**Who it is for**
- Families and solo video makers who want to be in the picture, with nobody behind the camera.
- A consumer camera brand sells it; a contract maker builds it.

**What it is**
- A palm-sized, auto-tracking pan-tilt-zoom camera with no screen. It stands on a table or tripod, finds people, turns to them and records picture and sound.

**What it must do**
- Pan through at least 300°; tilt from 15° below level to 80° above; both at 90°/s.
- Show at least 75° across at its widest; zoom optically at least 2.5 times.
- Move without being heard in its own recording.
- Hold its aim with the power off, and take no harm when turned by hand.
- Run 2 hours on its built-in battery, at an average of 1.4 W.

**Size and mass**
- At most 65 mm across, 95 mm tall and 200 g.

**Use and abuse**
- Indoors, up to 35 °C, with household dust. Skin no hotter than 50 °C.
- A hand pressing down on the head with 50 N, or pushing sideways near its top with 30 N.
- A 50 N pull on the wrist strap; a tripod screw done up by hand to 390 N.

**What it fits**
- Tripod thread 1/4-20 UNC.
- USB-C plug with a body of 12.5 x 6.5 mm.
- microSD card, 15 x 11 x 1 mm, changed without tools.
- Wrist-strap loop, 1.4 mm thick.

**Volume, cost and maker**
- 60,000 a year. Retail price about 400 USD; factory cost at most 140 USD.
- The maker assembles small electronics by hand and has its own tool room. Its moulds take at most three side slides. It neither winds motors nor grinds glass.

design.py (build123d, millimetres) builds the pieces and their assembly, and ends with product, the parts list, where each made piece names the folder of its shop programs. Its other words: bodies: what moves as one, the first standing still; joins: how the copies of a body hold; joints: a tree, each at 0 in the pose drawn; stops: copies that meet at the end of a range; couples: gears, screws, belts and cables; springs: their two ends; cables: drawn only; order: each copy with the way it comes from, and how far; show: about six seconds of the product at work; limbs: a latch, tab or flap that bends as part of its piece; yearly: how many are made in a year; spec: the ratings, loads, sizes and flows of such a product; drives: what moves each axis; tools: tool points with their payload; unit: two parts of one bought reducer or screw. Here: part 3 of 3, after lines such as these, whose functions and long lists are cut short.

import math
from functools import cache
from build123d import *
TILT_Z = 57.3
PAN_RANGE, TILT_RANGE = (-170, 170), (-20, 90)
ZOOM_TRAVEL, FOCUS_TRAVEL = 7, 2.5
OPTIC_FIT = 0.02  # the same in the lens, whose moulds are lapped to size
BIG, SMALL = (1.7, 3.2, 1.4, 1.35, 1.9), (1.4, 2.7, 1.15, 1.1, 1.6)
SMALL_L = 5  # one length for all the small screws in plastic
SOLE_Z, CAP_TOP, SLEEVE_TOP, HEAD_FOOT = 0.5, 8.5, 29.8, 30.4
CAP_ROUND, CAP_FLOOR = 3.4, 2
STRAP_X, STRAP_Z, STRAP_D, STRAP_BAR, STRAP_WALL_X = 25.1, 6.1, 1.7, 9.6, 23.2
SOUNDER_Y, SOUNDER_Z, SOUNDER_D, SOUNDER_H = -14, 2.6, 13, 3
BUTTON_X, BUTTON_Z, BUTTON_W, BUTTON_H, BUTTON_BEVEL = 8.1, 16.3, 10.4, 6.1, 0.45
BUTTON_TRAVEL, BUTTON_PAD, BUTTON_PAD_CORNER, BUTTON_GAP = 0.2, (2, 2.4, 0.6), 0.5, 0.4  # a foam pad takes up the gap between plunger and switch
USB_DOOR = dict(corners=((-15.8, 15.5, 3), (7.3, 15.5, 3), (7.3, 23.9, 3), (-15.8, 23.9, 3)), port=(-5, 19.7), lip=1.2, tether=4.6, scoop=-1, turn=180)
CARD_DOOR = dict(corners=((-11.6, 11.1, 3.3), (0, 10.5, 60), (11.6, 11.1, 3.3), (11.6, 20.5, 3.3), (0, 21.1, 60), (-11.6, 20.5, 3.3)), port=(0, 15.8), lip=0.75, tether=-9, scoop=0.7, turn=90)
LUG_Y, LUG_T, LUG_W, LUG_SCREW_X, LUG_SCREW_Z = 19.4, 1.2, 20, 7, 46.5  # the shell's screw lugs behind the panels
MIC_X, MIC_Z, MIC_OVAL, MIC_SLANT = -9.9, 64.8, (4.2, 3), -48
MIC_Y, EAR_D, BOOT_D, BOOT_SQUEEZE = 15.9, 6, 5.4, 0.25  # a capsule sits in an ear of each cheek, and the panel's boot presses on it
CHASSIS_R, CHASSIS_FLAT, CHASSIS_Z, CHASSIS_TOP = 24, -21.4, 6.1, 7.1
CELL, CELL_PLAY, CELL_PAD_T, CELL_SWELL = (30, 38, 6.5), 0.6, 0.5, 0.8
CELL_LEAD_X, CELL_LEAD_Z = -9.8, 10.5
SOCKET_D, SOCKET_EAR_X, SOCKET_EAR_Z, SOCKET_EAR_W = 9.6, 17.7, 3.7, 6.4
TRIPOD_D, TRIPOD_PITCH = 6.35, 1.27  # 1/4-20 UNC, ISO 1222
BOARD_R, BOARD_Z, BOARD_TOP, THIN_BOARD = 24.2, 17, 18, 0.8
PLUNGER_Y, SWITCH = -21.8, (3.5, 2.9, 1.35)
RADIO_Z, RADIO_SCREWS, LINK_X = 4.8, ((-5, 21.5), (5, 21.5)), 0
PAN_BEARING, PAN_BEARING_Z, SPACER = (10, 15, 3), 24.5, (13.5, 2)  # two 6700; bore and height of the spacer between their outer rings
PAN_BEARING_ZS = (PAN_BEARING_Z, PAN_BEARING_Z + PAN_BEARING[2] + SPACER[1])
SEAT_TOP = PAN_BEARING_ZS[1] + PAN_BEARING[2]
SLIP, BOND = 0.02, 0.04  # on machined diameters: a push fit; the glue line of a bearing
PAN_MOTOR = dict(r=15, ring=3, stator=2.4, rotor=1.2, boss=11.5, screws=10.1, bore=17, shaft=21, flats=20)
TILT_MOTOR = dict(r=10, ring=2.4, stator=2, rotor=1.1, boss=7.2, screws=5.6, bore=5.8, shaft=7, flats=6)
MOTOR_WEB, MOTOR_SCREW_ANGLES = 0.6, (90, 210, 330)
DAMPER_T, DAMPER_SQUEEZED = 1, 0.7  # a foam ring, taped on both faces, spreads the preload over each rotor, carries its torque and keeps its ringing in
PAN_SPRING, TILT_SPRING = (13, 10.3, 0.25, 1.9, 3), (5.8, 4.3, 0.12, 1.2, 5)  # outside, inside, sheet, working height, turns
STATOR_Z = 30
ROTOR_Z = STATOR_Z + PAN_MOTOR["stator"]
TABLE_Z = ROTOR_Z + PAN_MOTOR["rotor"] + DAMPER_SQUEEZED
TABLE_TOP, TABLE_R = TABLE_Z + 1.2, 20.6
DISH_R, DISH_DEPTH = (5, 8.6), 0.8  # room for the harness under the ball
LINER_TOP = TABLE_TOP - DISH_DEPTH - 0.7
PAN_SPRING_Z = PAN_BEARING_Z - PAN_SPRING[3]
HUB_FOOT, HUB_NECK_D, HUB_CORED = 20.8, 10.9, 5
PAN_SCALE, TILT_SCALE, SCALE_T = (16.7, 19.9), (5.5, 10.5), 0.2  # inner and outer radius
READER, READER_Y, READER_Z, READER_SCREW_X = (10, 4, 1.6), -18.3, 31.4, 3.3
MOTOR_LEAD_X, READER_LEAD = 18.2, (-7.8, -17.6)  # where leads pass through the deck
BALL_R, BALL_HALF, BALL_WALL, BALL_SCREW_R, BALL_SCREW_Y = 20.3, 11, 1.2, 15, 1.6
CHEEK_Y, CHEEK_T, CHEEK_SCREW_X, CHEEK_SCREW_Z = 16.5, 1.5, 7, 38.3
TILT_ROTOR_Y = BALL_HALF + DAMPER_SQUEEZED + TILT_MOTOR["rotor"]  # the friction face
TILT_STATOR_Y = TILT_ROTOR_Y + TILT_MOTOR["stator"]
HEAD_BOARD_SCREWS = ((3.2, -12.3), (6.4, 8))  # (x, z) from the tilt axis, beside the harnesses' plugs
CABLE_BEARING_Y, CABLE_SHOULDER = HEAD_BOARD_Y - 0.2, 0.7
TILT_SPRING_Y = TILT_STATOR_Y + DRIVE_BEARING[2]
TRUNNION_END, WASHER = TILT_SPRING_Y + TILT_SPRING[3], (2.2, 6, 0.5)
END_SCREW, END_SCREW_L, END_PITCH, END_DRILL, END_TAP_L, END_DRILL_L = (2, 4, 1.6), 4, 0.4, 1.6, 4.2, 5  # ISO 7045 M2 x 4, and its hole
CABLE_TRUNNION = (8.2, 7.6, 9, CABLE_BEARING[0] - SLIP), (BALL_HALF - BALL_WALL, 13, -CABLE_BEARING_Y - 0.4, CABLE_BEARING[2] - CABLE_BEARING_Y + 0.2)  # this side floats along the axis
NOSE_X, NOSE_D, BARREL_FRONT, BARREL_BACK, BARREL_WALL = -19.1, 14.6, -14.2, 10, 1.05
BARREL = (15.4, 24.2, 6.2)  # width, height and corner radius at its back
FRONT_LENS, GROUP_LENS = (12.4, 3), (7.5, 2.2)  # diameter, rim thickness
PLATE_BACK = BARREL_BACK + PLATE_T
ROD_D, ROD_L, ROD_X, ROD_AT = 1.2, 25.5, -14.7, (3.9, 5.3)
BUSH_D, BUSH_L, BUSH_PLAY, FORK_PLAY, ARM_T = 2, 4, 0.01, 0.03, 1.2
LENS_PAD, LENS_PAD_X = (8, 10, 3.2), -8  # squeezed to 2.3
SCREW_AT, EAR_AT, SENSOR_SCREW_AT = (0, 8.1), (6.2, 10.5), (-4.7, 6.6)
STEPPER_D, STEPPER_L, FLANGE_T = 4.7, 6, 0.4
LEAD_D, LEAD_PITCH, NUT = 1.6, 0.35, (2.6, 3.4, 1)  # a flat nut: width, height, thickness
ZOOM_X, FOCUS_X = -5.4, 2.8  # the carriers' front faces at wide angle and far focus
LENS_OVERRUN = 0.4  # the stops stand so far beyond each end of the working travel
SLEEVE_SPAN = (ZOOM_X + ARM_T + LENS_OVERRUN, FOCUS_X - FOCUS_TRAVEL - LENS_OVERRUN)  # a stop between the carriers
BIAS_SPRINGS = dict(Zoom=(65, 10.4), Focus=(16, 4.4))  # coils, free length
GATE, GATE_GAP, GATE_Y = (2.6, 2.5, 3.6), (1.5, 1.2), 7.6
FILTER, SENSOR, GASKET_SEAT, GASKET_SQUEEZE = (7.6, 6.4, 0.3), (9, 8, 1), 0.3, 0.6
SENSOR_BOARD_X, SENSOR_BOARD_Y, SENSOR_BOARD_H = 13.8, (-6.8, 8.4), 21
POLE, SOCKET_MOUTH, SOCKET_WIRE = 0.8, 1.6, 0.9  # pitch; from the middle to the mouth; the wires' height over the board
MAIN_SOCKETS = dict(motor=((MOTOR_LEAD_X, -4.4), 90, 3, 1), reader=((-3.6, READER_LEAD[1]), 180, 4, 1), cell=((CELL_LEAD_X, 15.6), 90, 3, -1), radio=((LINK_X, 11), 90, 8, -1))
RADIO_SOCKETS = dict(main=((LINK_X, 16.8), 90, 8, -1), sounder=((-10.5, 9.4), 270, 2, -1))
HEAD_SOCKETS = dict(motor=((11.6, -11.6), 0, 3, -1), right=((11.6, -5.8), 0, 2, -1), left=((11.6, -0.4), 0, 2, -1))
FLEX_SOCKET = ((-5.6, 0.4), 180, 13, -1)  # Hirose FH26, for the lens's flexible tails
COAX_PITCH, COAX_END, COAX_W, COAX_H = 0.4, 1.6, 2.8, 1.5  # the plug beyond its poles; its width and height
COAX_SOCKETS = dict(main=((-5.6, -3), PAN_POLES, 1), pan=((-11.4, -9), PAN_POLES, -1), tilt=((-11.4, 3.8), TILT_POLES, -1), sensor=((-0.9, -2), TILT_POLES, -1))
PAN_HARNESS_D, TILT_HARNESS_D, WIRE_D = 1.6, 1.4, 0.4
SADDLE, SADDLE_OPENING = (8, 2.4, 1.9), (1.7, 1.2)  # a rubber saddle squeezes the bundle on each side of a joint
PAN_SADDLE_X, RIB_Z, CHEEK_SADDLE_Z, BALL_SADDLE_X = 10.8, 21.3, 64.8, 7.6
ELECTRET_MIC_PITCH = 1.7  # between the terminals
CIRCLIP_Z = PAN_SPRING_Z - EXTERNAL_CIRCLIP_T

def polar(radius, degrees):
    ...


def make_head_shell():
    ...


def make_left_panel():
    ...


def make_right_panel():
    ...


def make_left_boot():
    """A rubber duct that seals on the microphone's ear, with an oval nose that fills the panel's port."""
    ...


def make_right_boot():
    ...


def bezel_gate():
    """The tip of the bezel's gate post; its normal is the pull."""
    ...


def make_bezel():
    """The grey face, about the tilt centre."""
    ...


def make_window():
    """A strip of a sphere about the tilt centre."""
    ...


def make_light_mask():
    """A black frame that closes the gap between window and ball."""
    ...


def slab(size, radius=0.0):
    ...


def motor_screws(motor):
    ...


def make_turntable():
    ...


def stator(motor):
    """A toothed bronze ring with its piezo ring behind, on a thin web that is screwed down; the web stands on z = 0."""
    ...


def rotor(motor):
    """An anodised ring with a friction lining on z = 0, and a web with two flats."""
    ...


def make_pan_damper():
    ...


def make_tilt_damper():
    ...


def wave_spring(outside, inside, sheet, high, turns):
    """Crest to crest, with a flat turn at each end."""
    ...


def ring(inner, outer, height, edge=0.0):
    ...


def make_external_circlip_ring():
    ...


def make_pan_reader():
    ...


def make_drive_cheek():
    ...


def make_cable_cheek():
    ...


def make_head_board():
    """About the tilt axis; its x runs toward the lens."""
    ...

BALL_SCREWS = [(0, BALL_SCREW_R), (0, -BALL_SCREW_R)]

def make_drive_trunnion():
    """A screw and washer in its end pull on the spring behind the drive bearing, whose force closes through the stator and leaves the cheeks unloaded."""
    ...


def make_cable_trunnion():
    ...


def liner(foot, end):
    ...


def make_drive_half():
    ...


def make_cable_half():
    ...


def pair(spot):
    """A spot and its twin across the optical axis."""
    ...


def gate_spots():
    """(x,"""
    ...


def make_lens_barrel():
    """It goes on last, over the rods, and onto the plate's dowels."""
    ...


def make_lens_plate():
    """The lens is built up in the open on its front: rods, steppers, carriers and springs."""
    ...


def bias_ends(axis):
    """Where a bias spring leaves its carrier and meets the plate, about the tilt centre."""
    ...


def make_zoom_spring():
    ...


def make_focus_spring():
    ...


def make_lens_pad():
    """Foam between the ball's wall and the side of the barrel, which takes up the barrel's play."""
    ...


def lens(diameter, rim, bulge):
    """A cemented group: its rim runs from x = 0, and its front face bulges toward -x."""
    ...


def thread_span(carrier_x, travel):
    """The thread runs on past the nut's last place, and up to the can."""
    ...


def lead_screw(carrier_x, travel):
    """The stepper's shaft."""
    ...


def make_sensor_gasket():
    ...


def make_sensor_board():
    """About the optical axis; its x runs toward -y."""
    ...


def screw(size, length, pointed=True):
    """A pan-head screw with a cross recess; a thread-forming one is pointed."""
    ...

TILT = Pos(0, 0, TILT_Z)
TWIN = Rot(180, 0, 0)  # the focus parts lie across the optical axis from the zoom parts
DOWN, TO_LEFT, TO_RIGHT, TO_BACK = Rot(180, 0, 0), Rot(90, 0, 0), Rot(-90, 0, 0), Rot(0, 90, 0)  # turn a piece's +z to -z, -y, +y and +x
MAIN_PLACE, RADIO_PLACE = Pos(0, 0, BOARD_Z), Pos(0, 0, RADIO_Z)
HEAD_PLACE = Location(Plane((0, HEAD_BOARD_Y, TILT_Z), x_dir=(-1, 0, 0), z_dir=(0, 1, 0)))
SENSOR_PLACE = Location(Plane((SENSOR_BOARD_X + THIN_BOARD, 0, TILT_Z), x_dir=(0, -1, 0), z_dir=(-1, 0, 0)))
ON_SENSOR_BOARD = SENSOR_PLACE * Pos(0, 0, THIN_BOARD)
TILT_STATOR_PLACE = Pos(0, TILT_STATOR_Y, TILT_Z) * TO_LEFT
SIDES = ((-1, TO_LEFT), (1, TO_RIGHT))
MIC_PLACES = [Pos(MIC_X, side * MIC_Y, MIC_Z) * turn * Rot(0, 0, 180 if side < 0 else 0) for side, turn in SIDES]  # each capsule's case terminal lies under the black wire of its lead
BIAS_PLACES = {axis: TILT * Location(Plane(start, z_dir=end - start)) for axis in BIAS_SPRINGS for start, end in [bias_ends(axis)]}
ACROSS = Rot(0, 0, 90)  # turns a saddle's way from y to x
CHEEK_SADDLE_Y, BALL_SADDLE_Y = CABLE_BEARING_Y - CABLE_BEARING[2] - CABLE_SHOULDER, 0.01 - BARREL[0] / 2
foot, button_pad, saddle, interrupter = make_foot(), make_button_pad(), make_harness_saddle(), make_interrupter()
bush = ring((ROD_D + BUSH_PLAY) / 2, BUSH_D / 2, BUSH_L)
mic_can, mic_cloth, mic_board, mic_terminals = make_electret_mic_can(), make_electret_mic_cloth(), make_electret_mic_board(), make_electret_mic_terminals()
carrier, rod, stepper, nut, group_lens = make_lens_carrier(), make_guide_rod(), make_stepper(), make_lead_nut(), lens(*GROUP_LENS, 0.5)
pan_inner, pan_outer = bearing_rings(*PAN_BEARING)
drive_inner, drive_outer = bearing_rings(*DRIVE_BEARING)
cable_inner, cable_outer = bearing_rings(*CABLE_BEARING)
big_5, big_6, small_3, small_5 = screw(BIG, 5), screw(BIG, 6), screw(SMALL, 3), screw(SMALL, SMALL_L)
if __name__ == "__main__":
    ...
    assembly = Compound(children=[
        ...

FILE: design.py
        *[Pos(0, 0, z) * pan_inner for z in PAN_BEARING_ZS],  # Pan bearing inner
        Pos(0, 0, PAN_BEARING_Z + PAN_BEARING[2]) * ring(SPACER[0] / 2, PAN_BEARING[1] / 2 - SLIP, SPACER[1]),  # Pan spacer-1
        Pos(0, 0, PAN_SPRING_Z) * wave_spring(*PAN_SPRING),  # Pan spring-1
        Pos(0, 0, CIRCLIP_Z) * make_external_circlip_ring(),  # Circlip-1
        Pos(0, 0, STATOR_Z) * stator(PAN_MOTOR),  # Pan stator-1
        *[Pos(x, y, STATOR_Z + MOTOR_WEB) * small_3 for x, y in motor_screws(PAN_MOTOR)],  # Pan motor screw
        Pos(0, 0, ROTOR_Z) * rotor(PAN_MOTOR),  # Pan rotor-1
        Pos(0, 0, TABLE_Z - (DAMPER_T + DAMPER_SQUEEZED) / 2) * make_pan_damper(),  # Pan damper-1
        Pos(0, READER_Y, READER_Z) * make_pan_reader(),  # Pan reader-1
        Pos(READER_SCREW_X, READER_Y, READER_Z + MOTOR_WEB) * small_3,  # Reader screw-1
        Pos(0, 0, TABLE_Z - SCALE_T) * ring(*PAN_SCALE, SCALE_T),  # Pan scale-1
        Pos(0, 0, 0) * make_turntable(),  # Turntable-1
        Pos(0, 0, 0) * liner(HUB_FOOT, LINER_TOP),  # Hub liner-1
        Pos(0, 0, 0) * make_drive_cheek(),  # Drive cheek-1
        Pos(0, 0, 0) * make_cable_cheek(),  # Cable cheek-1
        *[Pos(x, side * (CHEEK_Y + CHEEK_T), CHEEK_SCREW_Z) * turn * big_5 for side, turn in SIDES for x in (-CHEEK_SCREW_X, CHEEK_SCREW_X)],  # Cheek screw
        Pos(0, TILT_STATOR_Y, TILT_Z) * TO_RIGHT * drive_outer,  # Drive bearing outer-1
        Pos(0, TILT_STATOR_Y, TILT_Z) * TO_RIGHT * drive_inner,  # Drive bearing inner-1
        Pos(0, CABLE_BEARING_Y, TILT_Z) * TO_LEFT * cable_outer,  # Cable bearing outer-1
        Pos(0, CABLE_BEARING_Y, TILT_Z) * TO_LEFT * cable_inner,  # Cable bearing inner-1
        Pos(0, TILT_SPRING_Y, TILT_Z) * TO_RIGHT * wave_spring(*TILT_SPRING),  # Tilt spring-1
        Pos(0, TRUNNION_END, TILT_Z) * TO_RIGHT * ring(WASHER[0] / 2, WASHER[1] / 2, WASHER[2]),  # Trunnion washer-1
        Pos(0, TRUNNION_END + WASHER[2], TILT_Z) * TO_RIGHT * screw(END_SCREW, END_SCREW_L, False),  # Trunnion screw-1
        TILT_STATOR_PLACE * stator(TILT_MOTOR),  # Tilt stator-1
        *[TILT_STATOR_PLACE * Pos(x, z, MOTOR_WEB) * small_5 for x, z in motor_screws(TILT_MOTOR)],  # Tilt motor screw
        Pos(0, TILT_ROTOR_Y, TILT_Z) * TO_LEFT * rotor(TILT_MOTOR),  # Tilt rotor-1
        Pos(0, BALL_HALF - (DAMPER_T - DAMPER_SQUEEZED) / 2, TILT_Z) * TO_RIGHT * make_tilt_damper(),  # Tilt damper-1
        Pos(0, -BALL_HALF, TILT_Z) * TO_LEFT * ring(*TILT_SCALE, SCALE_T),  # Tilt scale-1
        HEAD_PLACE * make_head_board(),  # Head board-1
        *[HEAD_PLACE * Pos(-x, z, THIN_BOARD) * small_5 for x, z in HEAD_BOARD_SCREWS],  # Head board screw
        TILT * TO_RIGHT * make_drive_trunnion(),  # Drive trunnion-1
        TILT * TO_LEFT * make_cable_trunnion(),  # Cable trunnion-1
        TILT * TO_LEFT * liner(CABLE_TRUNNION[1][0], CABLE_TRUNNION[1][-1]),  # Wire liner-1
        TILT * make_drive_half(),  # Drive half-1
        TILT * make_cable_half(),  # Cable half-1
        *[TILT * Pos(x, -BALL_SCREW_Y, z) * TO_LEFT * small_5 for x, z in BALL_SCREWS],  # Cradle screw
        Pos(PAN_SADDLE_X, 0, RIB_Z) * DOWN * ACROSS * saddle,  # Harness saddle-1
        Pos(PAN_SADDLE_X, 0, TABLE_TOP) * ACROSS * saddle,  # Harness saddle-2
        Pos(0, CHEEK_SADDLE_Y, CHEEK_SADDLE_Z) * TO_LEFT * saddle,  # Harness saddle-3
        Pos(BALL_SADDLE_X, BALL_SADDLE_Y, TILT_Z) * TO_LEFT * ACROSS * saddle,  # Harness saddle-4
        Pos(LENS_PAD_X, BALL_WALL - BALL_HALF, TILT_Z) * TO_RIGHT * make_lens_pad(),  # Lens pad-1
        TILT * make_lens_barrel(),  # Lens barrel-1
        TILT * Pos(NOSE_X + 0.4, 0, 0) * lens(*FRONT_LENS, 0.35),  # Front lens-1
        *[TILT * Pos(ROD_X, y, z) * rod for y, z in pair(ROD_AT)],  # Guide rod
        TILT * Pos(ZOOM_X, 0, 0) * carrier,  # Lens carrier-1
        TILT * Pos(FOCUS_X, 0, 0) * TWIN * carrier,  # Lens carrier-2
        *[TILT * Pos(x, y, z) * TO_BACK * bush for x, (y, z) in zip((ZOOM_X, FOCUS_X), pair(ROD_AT))],  # Guide bush
        TILT * TWIN * Pos(SLEEVE_SPAN[0], *ROD_AT) * TO_BACK * ring((ROD_D + OPTIC_FIT) / 2, BUSH_D / 2, SLEEVE_SPAN[1] - SLEEVE_SPAN[0]),  # Stop sleeve-1
        BIAS_PLACES["Zoom"] * make_zoom_spring(),  # Zoom spring-1
        BIAS_PLACES["Focus"] * make_focus_spring(),  # Focus spring-1
        *[TILT * Pos(x, side * GATE_Y, 0) * Rot(90 - 90 * side, 0, 0) * interrupter for x, side in gate_spots()],  # Photo-interrupter
        TILT * Pos(ZOOM_X, 0, 0) * group_lens,  # Zoom lens-1
        TILT * Pos(FOCUS_X, 0, 0) * group_lens,  # Focus lens-1
        TILT * make_lens_plate(),  # Lens plate-1
        TILT * stepper,  # Zoom stepper-1
        TILT * lead_screw(ZOOM_X, ZOOM_TRAVEL),  # Zoom lead screw-1
        TILT * Pos(ZOOM_X, 0, 0) * nut,  # Zoom nut-1
        TILT * TWIN * stepper,  # Focus stepper-1
        TILT * TWIN * lead_screw(FOCUS_X, FOCUS_TRAVEL),  # Focus lead screw-1
        TILT * Pos(FOCUS_X, 0, 0) * TWIN * nut,  # Focus nut-1
        *[TILT * Pos(PLATE_BACK + FLANGE_T, y, z) * TO_BACK * small_5 for y, z in pair(EAR_AT)],  # Lens plate screw
        ON_SENSOR_BOARD * Pos(0, 0, SENSOR_BOARD_X - PLATE_BACK + GASKET_SEAT) * slab(FILTER),  # Infrared filter-1
        ON_SENSOR_BOARD * Pos(0, 0, SENSOR[2] - GASKET_SQUEEZE) * make_sensor_gasket(),  # Sensor gasket-1
        ON_SENSOR_BOARD * slab(SENSOR),  # Image sensor-1
        SENSOR_PLACE * make_sensor_board(),  # Sensor board-1
        *[TILT * Pos(SENSOR_BOARD_X + THIN_BOARD, y, z) * TO_BACK * small_5 for y, z in pair(SENSOR_SCREW_AT)],  # Sensor screw
        Pos(0, 0, 0) * make_head_shell(),  # Head shell-1
        *[Pos(x, side * (LUG_Y + LUG_T), LUG_SCREW_Z) * turn * big_5 for side, turn in SIDES for x in (-LUG_SCREW_X, LUG_SCREW_X)],  # Shell screw
        TILT * make_bezel(),  # Bezel-1
        TILT * make_window(),  # Window-1
        TILT * make_light_mask(),  # Light mask-1
        Pos(0, 0, 0) * make_left_panel(),  # Left panel-1
        Pos(0, 0, 0) * make_right_panel(),  # Right panel-1
        Pos(0, 0, 0) * make_left_boot(),  # Left boot-1
        Pos(0, 0, 0) * make_right_boot(),  # Right boot-1
        *[place * mic_can for place in MIC_PLACES],  # Microphone can
        *[place * mic_cloth for place in MIC_PLACES],  # Microphone cloth
        *[place * mic_board for place in MIC_PLACES],  # Microphone board
        *[place * mic_terminals for place in MIC_PLACES],  # Microphone terminals
    ])


# ---------------------------------------------------------------- The product
def copies(name, count=1):
    return [f"{name}-{k + 1}" for k in range(count)]


def made(name, material, finish):
    return {name: {"folder": name.lower().replace(" ", "_"), "material": material, "finish": finish}}


def bought(name, sold_as, material, finish, grams, **more):
    return {name: {"bought": sold_as, "material": material, "finish": finish, "grams": grams, **more}}


def screws(size, length, *names):
    return {name: {"bought": f"TAPPING {size[0]}x{length}"} for name in names}


def stepper_unit(axis, carrier_x, travel):
    sold_as = f"micro stepper motor 4.7 mm, 3.3 V 0.12 A, with lead screw M1.6 and flat nut, {travel} mm stroke"
    thread = lambda male, start, end: [{"male": male, "d": LEAD_D, "pitch": LEAD_PITCH, "from": [start, *SCREW_AT], "to": [end, *SCREW_AT]}]
    return {**bought(f"{axis} stepper", sold_as, "steel", "bright steel", 0.6), **bought(f"{axis} lead screw", sold_as, "stainless steel 303", "stainless steel", round(0.07 + travel / 36, 2), threads=thread(True, *thread_span(carrier_x, travel))),
            **bought(f"{axis} nut", sold_as, "brass", "brass", 0.06, threads=thread(False, ARM_T, ARM_T + NUT[2]))}


def bearing(name, sold_as, grams):
    return {**bought(f"{name} bearing outer", sold_as, "bearing steel", "ground steel", round(0.65 * grams, 2)), **bought(f"{name} bearing inner", sold_as, "bearing steel", "ground steel", round(0.35 * grams, 2))}


def put(names, way=None, travel=12):
    return {"put": [names] if isinstance(names, str) else names, **({"from": way, "travel": travel} if way else {})}


def group(name, *steps):
    return {"group": name, "steps": list(steps)}


def lead(d, colour, *stretches):
    """A cable through (body, point, direction) in turn."""
    return {"d": d, "finish": colour, "through": [[body, [round(v, 2) for v in point], list(way)] for body, point, way in stretches]}


def cores(d, colours, step, *stretches):
    """Wires that run side by side about the given way, a step apart; a stretch may end in a step of its own."""
    shifts = [k - (len(colours) - 1) / 2 for k in range(len(colours))]
    return [lead(d, f"{colour} plastic", *((body, [p + shift * s for p, s in zip(point, own[0] if own else step)], way) for body, point, way, *own in stretches)) for shift, colour in zip(shifts, colours)]


def mouth(place, thickness, socket):
    """Where the wires leave a socket of the board that lies at place."""
    (x, y), angle, _, side = socket
    dx, dy = polar(SOCKET_MOUTH, angle)
    return tuple((place * Pos(x + dx, y + dy, thickness + SOCKET_WIRE if side > 0 else -SOCKET_WIRE)).position)


def plug(place, thickness, socket, across_it=0, along_it=0):
    """Where the bundle leaves a micro-coaxial plug: at a side or at an end, each 1 or -1."""
    (x, y), poles, side = socket
    rise = COAX_H - TILT_HARNESS_D / 2 + 0.1
    return tuple((place * Pos(x + across_it * COAX_W / 2, y + along_it * (poles * COAX_PITCH / 2 + COAX_END), thickness + rise if side > 0 else -rise)).position)


def tail(pole, *stretches):
    """A flexible tail of the lens, given about the tilt centre; it folds round the sensor board's edge into the socket there, so high above its middle."""
    (x, z), edge = FLEX_SOCKET[0], SENSOR_BOARD_Y[1]
    fold = (((SENSOR_BOARD_X + 0.2, edge + 0.5, z + pole), PX), ((SENSOR_BOARD_X + THIN_BOARD + 0.45, edge - 0.5, z + pole), NY), ((SENSOR_BOARD_X + THIN_BOARD + 0.45, SOCKET_MOUTH - x, z + pole), NY))
    return lead(0.12, "orange plastic", *(("ball", (x, y, TILT_Z + z), way) for (x, y, z), way in (*stretches, *fold)))


PX, NX, PY, NY, PZ, NZ = (1, 0, 0), (-1, 0, 0), (0, 1, 0), (0, -1, 0), (0, 0, 1), (0, 0, -1)
FACE_WAY = [-round(v, 3) for v in (polar(1, sum(TILT_RANGE) / 2)[0], 0, -polar(1, sum(TILT_RANGE) / 2)[1])]  # the middle of the tilt range
WINDOW_WAY = [-round(v, 3) for v in bezel_gate().z_dir]  # window and mask go into the bezel the way its core came out
MAIN = {name: mouth(MAIN_PLACE, BOARD_TOP - BOARD_Z, socket) for name, socket in MAIN_SOCKETS.items()}
RADIO = {name: mouth(RADIO_PLACE, THIN_BOARD, socket) for name, socket in RADIO_SOCKETS.items()}
HEAD = {name: mouth(HEAD_PLACE, THIN_BOARD, socket) for name, socket in HEAD_SOCKETS.items()}
PAN_OUT, PAN_IN = plug(MAIN_PLACE, BOARD_TOP - BOARD_Z, COAX_SOCKETS["main"], 0, 1), plug(HEAD_PLACE, THIN_BOARD, COAX_SOCKETS["pan"], 0, -1)
TILT_OUT, TILT_IN = plug(HEAD_PLACE, THIN_BOARD, COAX_SOCKETS["tilt"], 0, 1), plug(SENSOR_PLACE, THIN_BOARD, COAX_SOCKETS["sensor"], 1, 0)
WIRE_Y, LOW_RUN = HEAD["motor"][1], TABLE_TOP + 0.85  # the plane of the head board's wires; the height at which leads cross the turntable
PAN_BEND, TILT_BEND = 3.1 * PAN_HARNESS_D, 3.1 * TILT_HARNESS_D
ON_RIB, ON_TABLE, IN_DISH, UNDER_HUB = RIB_Z - PAN_HARNESS_D / 2, TABLE_TOP + PAN_HARNESS_D / 2, TABLE_TOP - DISH_DEPTH + 1.1, HUB_FOOT - 1.4  # the pan harness's heights
ON_CHEEK, ON_BARREL = CHEEK_SADDLE_Y - TILT_HARNESS_D / 2, BALL_SADDLE_Y - TILT_HARNESS_D / 2
SADDLE_ENDS = (PAN_SADDLE_X - SADDLE[1] / 2, PAN_SADDLE_X + SADDLE[1] / 2)
TAIL_X, TAIL_Y, TAIL_Z = PLATE_BACK + FLANGE_T + 0.2, BARREL[0] / 2 + 0.1, BARREL[1] / 2 + 0.1  # the lens's tails lie behind the steppers and on the barrel
FLAT_X, FAN_X, FAN_Y, FAN_Z = (WIRE_D, 0, 0), (POLE, 0, 0), (0, POLE, 0), (0, 0, POLE)  # from wire to wire: side by side; at a socket
CAPSULE, CAPSULE_PARTS = "electret microphone capsule 4 x 1.5, solder pads, -42 dB", ("can", "cloth", "board", "terminals")
PAN_RING, TILT_RING = "frameless ultrasonic ring motor 30 mm, multilayer, 10 V 0.35 W, 50 kHz, 47 nF a phase", "frameless ultrasonic ring motor 20 mm, multilayer, 7 V 0.12 W, 72 kHz, 22 nF a phase"
PAIR, PHASES = ("red", "black"), ("orange", "black", "yellow")
WHITE, GREY, BLACK = "#e9e9e7 plastic", "#c9c8c6 plastic", "black plastic"

product = {
    "name": "Auto-tracking pan-tilt-zoom camera",
    "yearly": 60000,
    "pieces": {
        **made("Bottom cap", "PC-ABS", GREY), **made("Sleeve", "PC-ABS", WHITE), **made("Button", "ABS", WHITE), **made("Lamp guide", "SAN", "#77787a plastic"),  # the guide is tinted and passes light
        **made("USB door", "TPE", WHITE), **made("Card door", "TPE", WHITE), **made("Foot", "rubber", "#3a3a3a rubber"),
        **made("Head shell", "PC-ABS", WHITE), **made("Left panel", "PC-ABS", WHITE), **made("Right panel", "PC-ABS", WHITE),
        **made("Left boot", "rubber", "#38383a rubber"), **made("Right boot", "rubber", "#38383a rubber"),
        **made("Bezel", "PC-ABS", GREY), **made("Window", "PC", "clear"), **made("Light mask", "PC-ABS", BLACK),
        **made("Chassis", "zinc", "zinc"), **made("Tripod socket", "zinc", "nickel"), **made("Deck", "zinc", "black paint"), **made("Turntable", "zinc", "zinc"),
        **made("Drive cheek", "PA6-GF30", "dark grey plastic"), **made("Cable cheek", "PA6-GF30", "dark grey plastic"),
        **made("Drive trunnion", "brass C360", "brass"), **made("Cable trunnion", "aluminium 6061-T6", "aluminium"),
        **made("Drive half", "PC", BLACK), **made("Cable half", "PC", BLACK), **made("Lens barrel", "PC", BLACK), **made("Lens plate", "PC", BLACK), **made("Lens carrier", "PC", BLACK),
        **made("Harness saddle", "rubber", "black rubber"), **made("Button pad", "foam", "dark grey foam"), **made("Lens pad", "foam", "dark grey foam"),
        **made("Pan damper", "foam", "black foam"), **made("Tilt damper", "foam", "black foam"), **made("Cell cover", "PC", BLACK),
        **made("Zoom spring", "stainless steel 304", "stainless steel"), **made("Focus spring", "stainless steel 304", "stainless steel"),
        **made("Sensor gasket", "foam", "black foam"), **made("Cell pad", "foam", "dark grey foam"), **made("Chip pad", "silicone", "#8fb4d4 rubber"), **made("Thermal pad", "silicone", "#8fb4d4 rubber"), **made("Shield can", "nickel silver", "nickel silver"),
        **made("Main board", "FR4", "green"), **made("Radio board", "FR4", "green"), **made("Head board", "FR4", "green"), **made("Sensor board", "FR4", "green"),
        **bought("Cell", "rechargeable lithium pouch cell 653038, 3.7 V 0.8 Ah, 2 A, with protection board and thermistor, in insulating wrap", "cell in aluminium foil", "aluminium", 16),
        **bought("Processor", "image processor with stacked memory, BGA-100, 1.1 V 0.9 W", "epoxy", BLACK, 0.25),
        **bought("Image sensor", "CMOS image sensor 1/2.3 inch, 12.8 Mpixel, four lanes, 2.8 V 0.2 W", "glass", "#2c2440 plastic", 0.2),
        **bought("USB socket", "USB-C receptacle, 16 pins, 20 V 5 A", "stainless steel 304", "stainless steel", 0.7),
        **bought("Card socket", "microSD socket, push-push, low profile", "stainless steel 304", "stainless steel", 0.5), **bought("Memory card", "microSD card", "epoxy", BLACK, 0.25),
        **bought("Switch body", "side-push tactile switch 3.5 x 2.9, 12 V 50 mA, 1.6 N, with return spring", "pa6", BLACK, 0.03),
        **bought("Switch button", "side-push tactile switch 3.5 x 2.9, 12 V 50 mA, 1.6 N, with return spring", "pom", "grey plastic", 0.003),
        **bought("Sounder", "small loudspeaker 13 x 3, 32 ohm 0.2 W", "steel", "bright steel", 0.9),
        **bought("Microphone can", CAPSULE, "aluminium", "aluminium", 0.03), **bought("Microphone cloth", CAPSULE, "polyester cloth", "black", 0.0003),
        **bought("Microphone board", CAPSULE, "glass epoxy board", "green", 0.015), **bought("Microphone terminals", CAPSULE, "tinned copper", "tin", 0.002),
        **bought("Pan stator", PAN_RING, "phosphor bronze", "bronze", 6),
        **bought("Pan rotor", PAN_RING, "aluminium", "dark grey anodised aluminium", 0.85),
        **bought("Tilt stator", TILT_RING, "phosphor bronze", "bronze", 2.7),
        **bought("Tilt rotor", TILT_RING, "aluminium", "dark grey anodised aluminium", 0.55),
        **bought("Pan spring", "crest-to-crest wave spring 13 x 10.3 x 0.25, three turns and shim ends, 2.5 high when free, 35 N at 1.9", "spring steel", "bright steel", 0.46, flexible=True),
        **bought("Tilt spring", "crest-to-crest wave spring 5.8 x 4.3 x 0.12, five turns and shim ends, 1.7 high when free, 15 N at 1.2", "spring steel", "bright steel", 0.072, flexible=True),
        **bought("Pan spacer", "outer-ring spacer 13.5 x 15 x 2", "stainless steel 304", "stainless steel", 0.52), **bought("Trunnion washer", "washer 2.2 x 6 x 0.5", "stainless steel 304", "stainless steel", 0.1),
        **bought("Wire liner", "thin-wall nylon tube 6 x 0.25, cut to length", "pa6", "white plastic", 0.04), **bought("Hub liner", "thin-wall nylon tube 6 x 0.25, cut to length", "pa6", "white plastic", 0.06),
        "Trunnion screw": {"bought": f"ISO7045 M{END_SCREW[0]}x{END_SCREW_L}"},  # the screw has a locking patch
        **bought("Circlip", "shaft circlip DIN 471 10 x 1, groove 9.6 x 1.1", "spring steel", "blackened spring steel", 0.42, flexible=True),
        **bearing("Pan", "ball bearing 6700, 10 x 15 x 3", 1.4), **bearing("Drive", "ball bearing MR74 ZZ, 4 x 7 x 2.5", 0.33), **bearing("Cable", "ball bearing MR128, 8 x 12 x 2.5", 0.8),
        **bought("Pan reader", "reflective optical encoder reader, two channels, 3.3 V 15 mA", "epoxy", BLACK, 0.08),
        **bought("Pan scale", "reflective encoder ring scale 40 mm, self-adhesive", "PET", "chrome", 0.1), **bought("Tilt scale", "reflective encoder ring scale 21 mm, self-adhesive", "PET", "chrome", 0.07),
        **bought("Front lens", "cemented glass lens group 12.4 mm, coated", "glass", "#1c2436 glass", 1.2), **bought("Zoom lens", "cemented glass zoom group 7.5 mm, with stop", "glass", "clear", 0.35),
        **bought("Focus lens", "cemented glass focus group 7.5 mm", "glass", "clear", 0.35), **bought("Infrared filter", "infrared cut filter glass 7.6 x 6.4 x 0.3", "glass", "clear", 0.04),
        **bought("Guide rod", "hardened and polished guide rod 1.2 x 25.5", "stainless steel 420", "ground steel", 0.22), **bought("Guide bush", "oiled sintered bronze bush 1.2 x 2 x 4", "sintered bronze", "bronze", 0.055),
        **bought("Stop sleeve", "brass capillary tube 2 x 0.39, cut to length", "brass", "brass", 0.06), **bought("Photo-interrupter", "miniature photo-interrupter, 1.2 mm slot, 3.3 V 5 mA", "epoxy", BLACK, 0.03),
        **stepper_unit("Zoom", ZOOM_X, ZOOM_TRAVEL), **stepper_unit("Focus", FOCUS_X, FOCUS_TRAVEL),
        **screws(BIG, 5, "Cap screw", "Radio screw", "Cheek screw", "Shell screw"), **screws(BIG, 6, "Deck screw", "Socket screw"),
        **screws(SMALL, 3, "Pan motor screw", "Reader screw"), **screws(SMALL, SMALL_L, "Tilt motor screw", "Head board screw", "Sensor screw", "Cradle screw", "Lens plate screw"),
    },
    "bodies": {
        "base": ["Chassis-1"],
        "head": ["Turntable-1", "Hub liner-1", *copies("Pan bearing inner", 2), "Circlip-1", "Harness saddle-2", "Harness saddle-3", "Pan rotor-1", "Pan damper-1", "Pan spring-1", "Pan scale-1",
                 "Drive cheek-1", "Cable cheek-1", *copies("Cheek screw", 4), "Drive bearing outer-1", "Cable bearing outer-1",
                 "Tilt stator-1", *copies("Tilt motor screw", 3), "Head board-1", *copies("Head board screw", 2), "Head shell-1", *copies("Shell screw", 4), "Bezel-1", "Window-1", "Light mask-1",
                 "Left panel-1", "Right panel-1", "Left boot-1", "Right boot-1", *(copy for part in CAPSULE_PARTS for copy in copies(f"Microphone {part}", 2))],
        "ball": ["Drive half-1", "Cable half-1", *copies("Cradle screw", 2), "Drive bearing inner-1", "Cable bearing inner-1", "Tilt rotor-1", "Tilt damper-1", "Tilt spring-1", "Tilt scale-1", "Lens barrel-1", "Front lens-1", *copies("Guide rod", 2),
                 "Drive trunnion-1", "Cable trunnion-1", "Wire liner-1", "Trunnion washer-1", "Trunnion screw-1", "Harness saddle-4", "Lens pad-1", "Stop sleeve-1", "Zoom spring-1", "Focus spring-1", *copies("Photo-interrupter", 2),
                 "Lens plate-1", "Zoom stepper-1", "Focus stepper-1", *copies("Lens plate screw", 2), "Infrared filter-1", "Sensor gasket-1", "Image sensor-1", "Sensor board-1", *copies("Sensor screw", 2)],
        "zoom group": ["Lens carrier-1", "Zoom lens-1", "Zoom nut-1", "Guide bush-1"], "focus group": ["Lens carrier-2", "Focus lens-1", "Focus nut-1", "Guide bush-2"],
        "zoom rotor": ["Zoom lead screw-1"], "focus rotor": ["Focus lead screw-1"],
        "power key": ["Button-1", "Button pad-1", "Switch button-1"], "wireless key": ["Button-2", "Button pad-2", "Switch button-2"],
    },
    "joins": [
        *[[foot, "Bottom cap-1", "glue"] for foot in copies("Foot", 4)], ["Sounder-1", "Bottom cap-1", "glue"], *[[guide, "Sleeve-1", "glue"] for guide in copies("Lamp guide", 2)],
        ["USB door-1", "Sleeve-1", "snap"], ["Card door-1", "Sleeve-1", "snap"], ["Cell pad-1", "Chassis-1", "glue"], ["Cell-1", "Cell pad-1", "glue"], ["Cell cover-1", "Chassis-1", "glue"],
        *[[part, "Main board-1", "solder"] for part in ("Processor-1", "Shield can-1", "USB socket-1", "Card socket-1", *copies("Switch body", 2))],
        ["Circlip-1", "Turntable-1", "snap"], ["Memory card-1", "Card socket-1", "snap"],
        *[[part, "Deck-1", "glue"] for part in copies("Pan bearing outer", 2)], ["Hub liner-1", "Turntable-1", "glue"],
        *[[f"{axis} damper-1", part, "glue"] for axis, driven in (("Pan", "Turntable-1"), ("Tilt", "Drive half-1")) for part in (driven, f"{axis} rotor-1")], ["Pan scale-1", "Turntable-1", "glue"], ["Tilt scale-1", "Cable half-1", "glue"],
        ["Drive bearing outer-1", "Drive cheek-1", "glue"], ["Cable bearing outer-1", "Cable cheek-1", "glue"], *[[f"{side} half-1", f"{side} trunnion-1", "overmould"] for side in ("Drive", "Cable")],
        *[[saddle, on, "glue"] for saddle, on in zip(copies("Harness saddle", 4), ("Deck-1", "Turntable-1", "Cable cheek-1", "Lens barrel-1"))],
        *[[f"Button pad-{k}", f"Button-{k}", "glue"] for k in (1, 2)], ["Lens pad-1", "Cable half-1", "glue"], ["Wire liner-1", "Cable trunnion-1", "glue"],
        *[[part, "Lens barrel-1", "glue"] for part in ("Front lens-1", *copies("Photo-interrupter", 2))], *[[rod, "Lens plate-1", "glue"] for rod in copies("Guide rod", 2)],
        ["Stop sleeve-1", "Guide rod-2", "glue"], *[[f"Guide bush-{k}", f"Lens carrier-{k}", "glue"] for k in (1, 2)],
        ["Zoom lens-1", "Lens carrier-1", "glue"], ["Focus lens-1", "Lens carrier-2", "glue"],
        ["Infrared filter-1", "Lens plate-1", "glue"], ["Image sensor-1", "Sensor board-1", "solder"],
        ["Bezel-1", "Head shell-1", "glue"], ["Window-1", "Bezel-1", "glue"], ["Light mask-1", "Window-1", "glue"],
        ["Left panel-1", "Head shell-1", "glue"], ["Right panel-1", "Head shell-1", "glue"], ["Left boot-1", "Left panel-1", "glue"], ["Right boot-1", "Right panel-1", "glue"],
        ["Microphone can-1", "Cable cheek-1", "glue"], ["Microphone can-2", "Drive cheek-1", "glue"],
    ],

    "joints": [
        {"name": "pan", "type": "hinge", "on": "base", "moves": "head", "at": [0, 0, (PAN_BEARING_Z + SEAT_TOP) / 2], "axis": PZ, "range": PAN_RANGE},
        {"name": "tilt", "type": "hinge", "on": "head", "moves": "ball", "at": [0, 0, TILT_Z], "axis": PY, "range": TILT_RANGE},
        {"name": "zoom", "type": "slide", "on": "ball", "moves": "zoom group", "at": [ZOOM_X, ROD_AT[0], TILT_Z + ROD_AT[1]], "axis": NX, "range": [-LENS_OVERRUN, ZOOM_TRAVEL + LENS_OVERRUN]},
        {"name": "focus", "type": "slide", "on": "ball", "moves": "focus group", "at": [FOCUS_X, -ROD_AT[0], TILT_Z - ROD_AT[1]], "axis": NX, "range": [-LENS_OVERRUN, FOCUS_TRAVEL + LENS_OVERRUN]},
        {"name": "zoom screw", "type": "hinge", "on": "ball", "moves": "zoom rotor", "at": [BARREL_BACK, 0, TILT_Z + SCREW_AT[1]], "axis": PX},
        {"name": "focus screw", "type": "hinge", "on": "ball", "moves": "focus rotor", "at": [BARREL_BACK, 0, TILT_Z - SCREW_AT[1]], "axis": PX},
        # A button's range is its switch's; its foam pad gives another 0.3 first
        {"name": "power button", "type": "slide", "on": "base", "moves": "power key", "at": [-BUTTON_X, PLUNGER_Y, BUTTON_Z], "axis": PY, "range": [0, BUTTON_TRAVEL]},
        {"name": "wireless button", "type": "slide", "on": "base", "moves": "wireless key", "at": [BUTTON_X, PLUNGER_Y, BUTTON_Z], "axis": PY, "range": [0, BUTTON_TRAVEL]},
    ],
    # The carriers meet fixed stops, and their nuts never meet a face that turns
    "stops": [{"joint": joint, "at": at, "between": between} for joint, at, *between in (
        ("zoom", -LENS_OVERRUN, "Lens carrier-1", "Stop sleeve-1"), ("zoom", ZOOM_TRAVEL + LENS_OVERRUN, "Lens carrier-1", "Lens barrel-1"),
        ("focus", -LENS_OVERRUN, "Lens carrier-2", "Lens plate-1"), ("focus", FOCUS_TRAVEL + LENS_OVERRUN, "Guide bush-2", "Stop sleeve-1"))]
    + [{"joint": name, "at": at, "between": between} for k, name in ((1, "power button"), (2, "wireless button"))
       for at, between in ((0, [f"Button-{k}", "Sleeve-1"]), (BUTTON_TRAVEL, [f"Switch button-{k}", f"Switch body-{k}"]))],
    "couples": [{"follows": f"{axis.lower()} screw", "drive": axis.lower(), "ratio": 360 / LEAD_PITCH, "between": [f"{axis} lead screw-1", f"{axis} nut-1"], "unit": True} for axis in ("Zoom", "Focus")],
    "springs": [{"copy": f"{axis} spring-1", **{key: [body, list(end + Vector(0, 0, TILT_Z))] for key, body, end in zip(("from", "to"), (f"{axis.lower()} group", "ball"), bias_ends(axis))}} for axis in BIAS_SPRINGS],
    "limbs": [
        {"name": "USB flap", "of": "USB door-1", "box": [[-17, -29, 15], [3.3, -20, 25]], "at": [-3.3, 27.5, USB_DOOR["port"][1]], "axis": PZ, "range": [0, 100]},
        {"name": "card flap", "of": "Card door-1", "box": [[-7.7, -29, 10], [13, -20, 22]], "at": [26.6, -7.7, CARD_DOOR["port"][1]], "axis": NZ, "range": [0, 100]},
    ],
    # A ring motor slips at friction 0.12 x its spring's force x the ring's mean radius: 57 mN m in pan, 16 in tilt. It holds by that friction without power.
    # Hard stops stand 2 degrees beyond each range; the encoders count from them. Speeds and ratings are estimates.
    "drives": [
        {"joint": "pan", "by": ["Pan stator-1", "Pan rotor-1"], "rated": 0.025, "peak": 0.05, "speed": 120},
        {"joint": "tilt", "by": ["Tilt stator-1", "Tilt rotor-1"], "rated": 0.008, "peak": 0.015, "speed": 120},
        {"joint": "zoom", "by": ["Zoom stepper-1", "Zoom lead screw-1"], "rated": 0.2, "peak": 0.4, "speed": 10},
        {"joint": "focus", "by": ["Focus stepper-1", "Focus lead screw-1"], "rated": 0.2, "peak": 0.4, "speed": 10},
    ],
    "tools": [{"on": "Lens barrel-1", "at": [NOSE_X, 0, TILT_Z], "payload_kg": 0}],  # it carries nothing but its own lens
    # Rails, from the main board: VBUS, USB-C, 5 V 1.5 A or 9 V 2 A, through a 2 A fuse into a step-down converter that passes 5 V straight on.
    # +5V, 2 A, for the charger (0.3 A) and for VSYS, 3.5 to 4.7 V 1.5 A, which else comes from the cell (cell lead, with its thermistor, and a 2 A fuse). The controller reads the cell's voltage.
    # +3V3, 0.8 A, and +1V1, 0.9 A, from step-down converters on VSYS. The power button starts +3V3 and the controller holds it on; off, every rail behind VSYS is dead.
    # For the image sensor, from +3V3: +2V8, 0.1 A, +1V8, 0.02 A, and its 24 MHz clock on the sensor board; +1V1, 0.15 A, on the head board, by the tilt harness.
    # Pan motor: two bridges and resonant coils on the main board, 0.15 A and 10 V a phase from VSYS, pan motor lead. Pan reader: +3V3, controller's counter, reader lead.
    # Tilt motor: two bridges and resonant coils on the head board, 0.07 A and 7 V a phase from +3V3, tilt motor lead. Tilt reader: on the head board, pan harness.
    # Zoom and focus steppers: a double bridge each on the sensor board, +3V3 0.25 A: the port expander there; all by flexible tails.
    # Image sensor: four lanes, their clock, reset and control by the tilt harness, then the pan harness, to the processor.
    # Microphones: their leads to the audio converter on the head board, which biases them; digital in the pan harness. Sounder: its transistor on the radio board, sounder lead. Radio: radio lead.
    # There is no brake and no stop button: the power button has the controller stop every driver, and the motors then hold by friction.
    "cables": [
        lead(PAN_HARNESS_D, BLACK, ("base", PAN_OUT, PY), ("base", (PAN_OUT[0], 8.4, 20), (0, 1, 0.35)), ("base", (PAN_OUT[0] + PAN_BEND, 8.4 + PAN_BEND, 21.8), PX),
             ("base", (SADDLE_ENDS[1], 2 * PAN_BEND, 21.8), PX), ("base", (SADDLE_ENDS[1] + PAN_BEND, PAN_BEND, 21.1), NY), *(("base", (x, 0, ON_RIB), NX) for x in SADDLE_ENDS[::-1]),
             ("base", (PAN_BEND, 0, UNDER_HUB), NX), ("base", (0, 0, UNDER_HUB + PAN_BEND), PZ), ("head", (0, 0, IN_DISH - PAN_BEND), PZ), ("head", (PAN_BEND, 0, IN_DISH), PX),
             *(("head", (x, 0, ON_TABLE), PX) for x in SADDLE_ENDS), ("head", (SADDLE_ENDS[1] + PAN_BEND, -PAN_BEND, ON_TABLE), NY),
             ("head", (PAN_IN[0] + PAN_BEND / 2, PAN_IN[1] + 4.3, PAN_IN[2] - PAN_BEND), (-0.5, -0.87, 0)), ("head", PAN_IN, PZ)),  # pan harness: a service loop in the base; untwisted at the middle of the range
        lead(TILT_HARNESS_D, BLACK, ("head", TILT_OUT, PZ), ("head", (TILT_OUT[0] / 2, WIRE_Y - 1.2, TILT_OUT[2] + 5), (-1, -0.28, 0)), ("head", (0, ON_CHEEK, CHEEK_SADDLE_Z + SADDLE[1] / 2), NZ),
             ("head", (0, ON_CHEEK, TILT_Z + TILT_BEND), NZ), ("head", (0, ON_CHEEK + TILT_BEND, TILT_Z), PY), ("ball", (0, ON_BARREL - TILT_BEND, TILT_Z), PY), ("ball", (TILT_BEND, ON_BARREL, TILT_Z), PX),
             ("ball", (SENSOR_BOARD_X - 1.4, ON_BARREL, TILT_Z), PX), ("ball", (SENSOR_BOARD_X - 1.4 + TILT_BEND, ON_BARREL + TILT_BEND, TILT_Z), PY),
             ("ball", (TILT_IN[0] + 0.3, TILT_IN[1], TILT_Z), (-0.45, 1, 0))),  # tilt harness, through the hollow trunnion; untwisted at the middle of the range
        *cores(0.5, PHASES, FAN_Y, ("base", (PAN_MOTOR["r"], 0, STATOR_Z + 0.6), PX), ("base", (MOTOR_LEAD_X, 0, STATOR_Z - 2), NZ), ("base", (MOTOR_LEAD_X, 0, MAIN["motor"][2] + 2.6), NZ, FAN_X),
               ("base", MAIN["motor"], NY, FAN_X)),  # pan motor lead
        *cores(0.45, ("black", "white", "blue", "red"), (0, POLE, 0), ("base", (-READER[0] / 2, READER_Y, READER_Z + 0.4), NX), ("base", (*READER_LEAD, READER_Z - 2.4), NZ),
               ("base", (*READER_LEAD, MAIN["reader"][2] + 2.6), NZ), ("base", MAIN["reader"], PX)),  # reader lead: minus, channels B and A, plus
        *cores(0.7, ("red", "white", "black"), (POLE, 0, 0), ("base", (CELL_LEAD_X, CELL[1] / 2, CELL_LEAD_Z), PY), ("base", (CELL_LEAD_X, CELL[1] / 2 + 3.5, (CELL_LEAD_Z + MAIN["cell"][2]) / 2), PZ),
               ("base", (CELL_LEAD_X, CELL[1] / 2 + 0.7, MAIN["cell"][2]), NY), ("base", MAIN["cell"], NY)),  # cell lead: plus, thermistor, minus
        *cores(WIRE_D, ("red", "black", *["grey"] * 6), FLAT_X, ("base", MAIN["radio"], PY, FAN_X), ("base", (LINK_X, 20.4, MAIN["radio"][2]), PY), ("base", (LINK_X, 23, MAIN["radio"][2] - 2.6), NZ),
               ("base", (LINK_X, 23, RADIO["main"][2] + 2.6), NZ), ("base", (LINK_X, 21.6, RADIO["main"][2]), NY), ("base", RADIO["main"], NY, FAN_X)),  # radio lead
        *cores(0.5, PAIR, (POLE, 0, 0), ("base", RADIO["sounder"], NY), *(("base", (-13, y, CAP_FLOOR + 0.45), NY) for y in (SOCKET_EAR_W / 2, -SOCKET_EAR_W / 2)),
               ("base", (-5.2, SOUNDER_Y + 4, SOUNDER_Z + SOUNDER_H - 0.7), NY), ("base", (-5.2, SOUNDER_Y, SOUNDER_Z + SOUNDER_H - 0.75), NY)),  # sounder lead
        *cores(0.4, PHASES, (0.45, 0, 0.45), ("head", (-TILT_MOTOR["r"], TILT_STATOR_Y - 0.8, TILT_Z), NX), ("head", (-13.8, 13.6, TILT_Z - 3.5), NZ), ("head", (-13.8, 12, LOW_RUN + 3), NZ), ("head", (-13.4, 8, LOW_RUN), NY),
               ("head", (-13.4, -9, LOW_RUN), NY), ("head", (-15.3, WIRE_Y, HEAD["motor"][2] - 2.6), PZ, (-0.45, 0, 0.45)), ("head", HEAD["motor"], PX, FAN_Z)),  # tilt motor lead
        *[lead(0.35, f"{colour} plastic", ("head", (MIC_X - side * ELECTRET_MIC_PITCH / 2, 0.35 - MIC_Y, MIC_Z), NZ), ("head", (-12.8, 0.4 - MIC_Y, HEAD["left"][2] + 3.8 + side / 4), NX),
               ("head", (-14.9 - side / 4, WIRE_Y, HEAD["left"][2] + 1.9), NZ), ("head", (*HEAD["left"][:2], HEAD["left"][2] - side * POLE / 2), PX)) for side, colour in zip((-1, 1), PAIR)],  # left microphone lead
        *[lead(0.35, f"{colour} plastic", ("head", (MIC_X + side * ELECTRET_MIC_PITCH / 2, MIC_Y - 0.35, MIC_Z), NZ),
               *(("head", (x + side / 4, y, z - side / 4), way) for (x, y, z), way in (((-13.6, 15.5, TILT_Z - 1), NZ), ((-13.4, 15.5, TILT_Z - 7), NZ), ((-11.4, 13, LOW_RUN + 3), NZ), ((-11.4, 9, LOW_RUN), NY),
                                                                                      ((-11.4, -8, LOW_RUN), NY), ((-15, -13.2, HEAD["motor"][2]), PZ), ((-15.2, -14.8, HEAD["right"][2] - 2), PZ), (HEAD["right"], PX))))
          for side, colour in zip((-1, 1), PAIR)],  # right microphone lead
        tail(1.4, ((TAIL_X - 0.14, *SCREW_AT), PY), ((TAIL_X, 5.8, 5.4), (0, 0.4, -1)), ((TAIL_X, 7.4, 1.8), PY)),  # zoom stepper's tail
        tail(-1.4, ((TAIL_X - 0.14, 0, -SCREW_AT[1]), PY), ((TAIL_X, 4.7, -8.7), PY), ((TAIL_X, 6.7, -5.6), PZ), ((TAIL_X, 7.7, -1), PY)),  # focus stepper's tail
        tail(0.5, ((gate_spots()[0][0], GATE_Y + 0.06, 0.9), PX), ((BARREL_BACK, TAIL_Y, 0.9), PX), ((PLATE_BACK, TAIL_Y + 0.1, 0.9), PX)),  # zoom interrupter's tail
        tail(-0.5, ((gate_spots()[1][0], -GATE_Y - 0.06, -1), NZ), *(((4.4, *spot), way) for spot, way in (((-TAIL_Y, -5.9), NZ), ((-1.5, -TAIL_Z), PY), ((1.5, -TAIL_Z), PY), ((TAIL_Y, -5.9), PZ))),
             ((BARREL_BACK, TAIL_Y, -0.1), PX), ((PLATE_BACK, TAIL_Y + 0.1, -0.1), PX)),  # focus interrupter's tail, round the barrel
    ],
    # The pan harness passes the hub before its first saddle goes on, and is plugged to the main board on its service loop. The head board's sockets face outward and are plugged before the shell goes on.
    "order": [
        group("lens", put("Lens plate-1"), put(copies("Guide rod", 2), NX), *[put([f"{axis} stepper-1", f"{axis} lead screw-1", f"{axis} nut-1"], PX, 30) for axis in ("Zoom", "Focus")],
              group("focus cell", put("Lens carrier-2"), put(["Focus lens-1", "Guide bush-2"], NX)), put("@focus cell", NX, 25), put("Stop sleeve-1", NX, 18),
              group("zoom cell", put("Lens carrier-1"), put(["Zoom lens-1", "Guide bush-1"], NX)), put("@zoom cell", NX, 18), put("Zoom spring-1", PZ), put("Focus spring-1", NZ),
              group("hood", put("Lens barrel-1"), put("Front lens-1", NX)), put("@hood", NX, 30), put(copies("Lens plate screw", 2), PX), put("Photo-interrupter-1", PY), put("Photo-interrupter-2", NY),
              put("Infrared filter-1", PX), put("Sensor gasket-1", PX), group("sensor", put("Sensor board-1"), put("Image sensor-1", NX)), put("@sensor", PX), put(copies("Sensor screw", 2), PX),
              put("Harness saddle-4", NY)),
        group("yoke", put("Drive trunnion-1"), put("Drive half-1", NY), put("@lens", NY, 25), group("ball lid", put("Cable trunnion-1"), put("Cable half-1", PY), put(["Wire liner-1", "Lens pad-1"], PY)), put("@ball lid", NY, 20),
              put(copies("Cradle screw", 2), NY, 20), put("Tilt scale-1", NY), put("Tilt damper-1", PY), put("Tilt rotor-1", PY),
              group("drive side", put("Drive cheek-1"), put(["Drive bearing outer-1", "Drive bearing inner-1"], NY), put("Tilt stator-1", NY), put(copies("Tilt motor screw", 3), NY),
                    put([f"Microphone {part}-2" for part in CAPSULE_PARTS], NY)), put("@drive side", PY),
              put("Tilt spring-1", PY), put("Trunnion washer-1", PY), put("Trunnion screw-1", PY),
              group("cable side", put("Cable cheek-1"), put(["Cable bearing outer-1", "Cable bearing inner-1"], PY), put([f"Microphone {part}-1" for part in CAPSULE_PARTS], PY), put("Head board-1", PY),
                    put(copies("Head board screw", 2), PY)), put("@cable side", NY),
              put("Harness saddle-3", NY)),
        put("Deck-1"), put(["Pan bearing outer-2", "Pan bearing inner-2"], NZ, 18), put("Pan spacer-1", NZ, 18), put(["Pan bearing outer-1", "Pan bearing inner-1"], NZ),
        put("Pan stator-1", PZ), put(copies("Pan motor screw", 3), PZ), put("Pan reader-1", PZ), put("Reader screw-1", PZ),
        group("table", put("Turntable-1"), put(["Hub liner-1", "Pan scale-1", "Pan damper-1"], NZ, 18), put("Pan rotor-1", NZ, 18)), put("@table", PZ, 18),
        put("Pan spring-1", NZ), put("Circlip-1", NZ), put("Harness saddle-1", NZ), put("Harness saddle-2", PZ),
        group("main", put("Main board-1"), put(["Processor-1", "USB socket-1"], PZ), put("Card socket-1", NZ), *[put([f"Switch body-{k}", f"Switch button-{k}"], NZ) for k in (1, 2)],
              put("Chip pad-1", PZ), put("Shield can-1", PZ)), put("Thermal pad-1", NZ), put("@main", NZ),
        group("tray", put("Chassis-1"), put("Tripod socket-1", NZ), put(copies("Socket screw", 2), NZ), put("Radio board-1", NZ), put(copies("Radio screw", 2), NZ), put("Cell pad-1", PZ), put("Cell-1", PZ), put("Cell cover-1", PZ)),
        put("@tray", NZ), put(copies("Deck screw", 4), NZ, 22),
        put("@yoke", PZ), put(copies("Cheek screw", 4)[:2], NY), put(copies("Cheek screw", 4)[2:], PY),
        put("Head shell-1", PZ, 52), put(copies("Shell screw", 4)[:2], NY), put(copies("Shell screw", 4)[2:], PY),
        group("face", put("Bezel-1"), put("Window-1", WINDOW_WAY, 25), put("Light mask-1", WINDOW_WAY, 25)), put("@face", FACE_WAY, 30),
        group("left side", put("Left panel-1"), put("Left boot-1", PY)), put("@left side", NY), group("right side", put("Right panel-1"), put("Right boot-1", NY)), put("@right side", PY),
        group("sleeve", put("Sleeve-1"), put(copies("Button", 2), PY), put(copies("Button pad", 2), PY), put(copies("Lamp guide", 2), PY)), put("@sleeve", NZ, 32),
        group("cap", put("Bottom cap-1"), put("Sounder-1", PZ)), put("@cap", NZ), put(copies("Cap screw", 4), NZ), put(copies("Foot", 4), NZ),
        put("Memory card-1", PX, 20), put("USB door-1", PY), put("Card door-1", PX),
    ],
    "show": [
        {"move": {"power button": BUTTON_TRAVEL}, "seconds": 0.2}, {"move": {"power button": 0}, "seconds": 0.2}, {"light": True, "seconds": 0.2},
        {"move": {"pan": 80, "tilt": 20}, "seconds": 1}, {"move": {"zoom": ZOOM_TRAVEL, "focus": FOCUS_TRAVEL}, "seconds": 0.8},
        {"move": {"pan": 150, "tilt": 80, "zoom": 0, "focus": 0}, "seconds": 1}, {"move": {"pan": -40, "tilt": -15}, "seconds": 1.8}, {"move": {"pan": 0, "tilt": 0}, "seconds": 0.8},
    ],
    "spec": {"size": [56.4, 56.4, 81.9], "grams": 170, "volts": 3.7, "watts": 1.4, "run_hours": 2, "mates": [["Tripod socket-1", "1/4-20"]],
             "loads": [{"on": "Head shell-1", "newtons": 50, "way": NZ, "at": [16, 0, 77.5]}, {"on": "Head shell-1", "newtons": 30, "way": PY, "at": [0, -20, 75]},  # a hand on the head
                       {"on": "Bottom cap-1", "newtons": 50, "way": PX, "at": [STRAP_X + STRAP_D / 2, 0, STRAP_Z]},  # a pull on the strap
                       {"on": "Tripod socket-1", "newtons": 390, "way": NZ, "at": [0, 0, SOLE_Z]}]},  # a tripod screw done up by hand
}
product["pieces"]["Tripod socket"]["threads"] = [{"male": False, "d": TRIPOD_D, "pitch": TRIPOD_PITCH, "from": [0, 0, SOLE_Z], "to": [0, 0, CHASSIS_Z]}]
product["pieces"]["Drive trunnion"]["threads"] = [{"male": False, "d": END_SCREW[0], "pitch": END_PITCH, "from": [0, 0, TRUNNION_END], "to": [0, 0, TRUNNION_END - END_TAP_L]}]
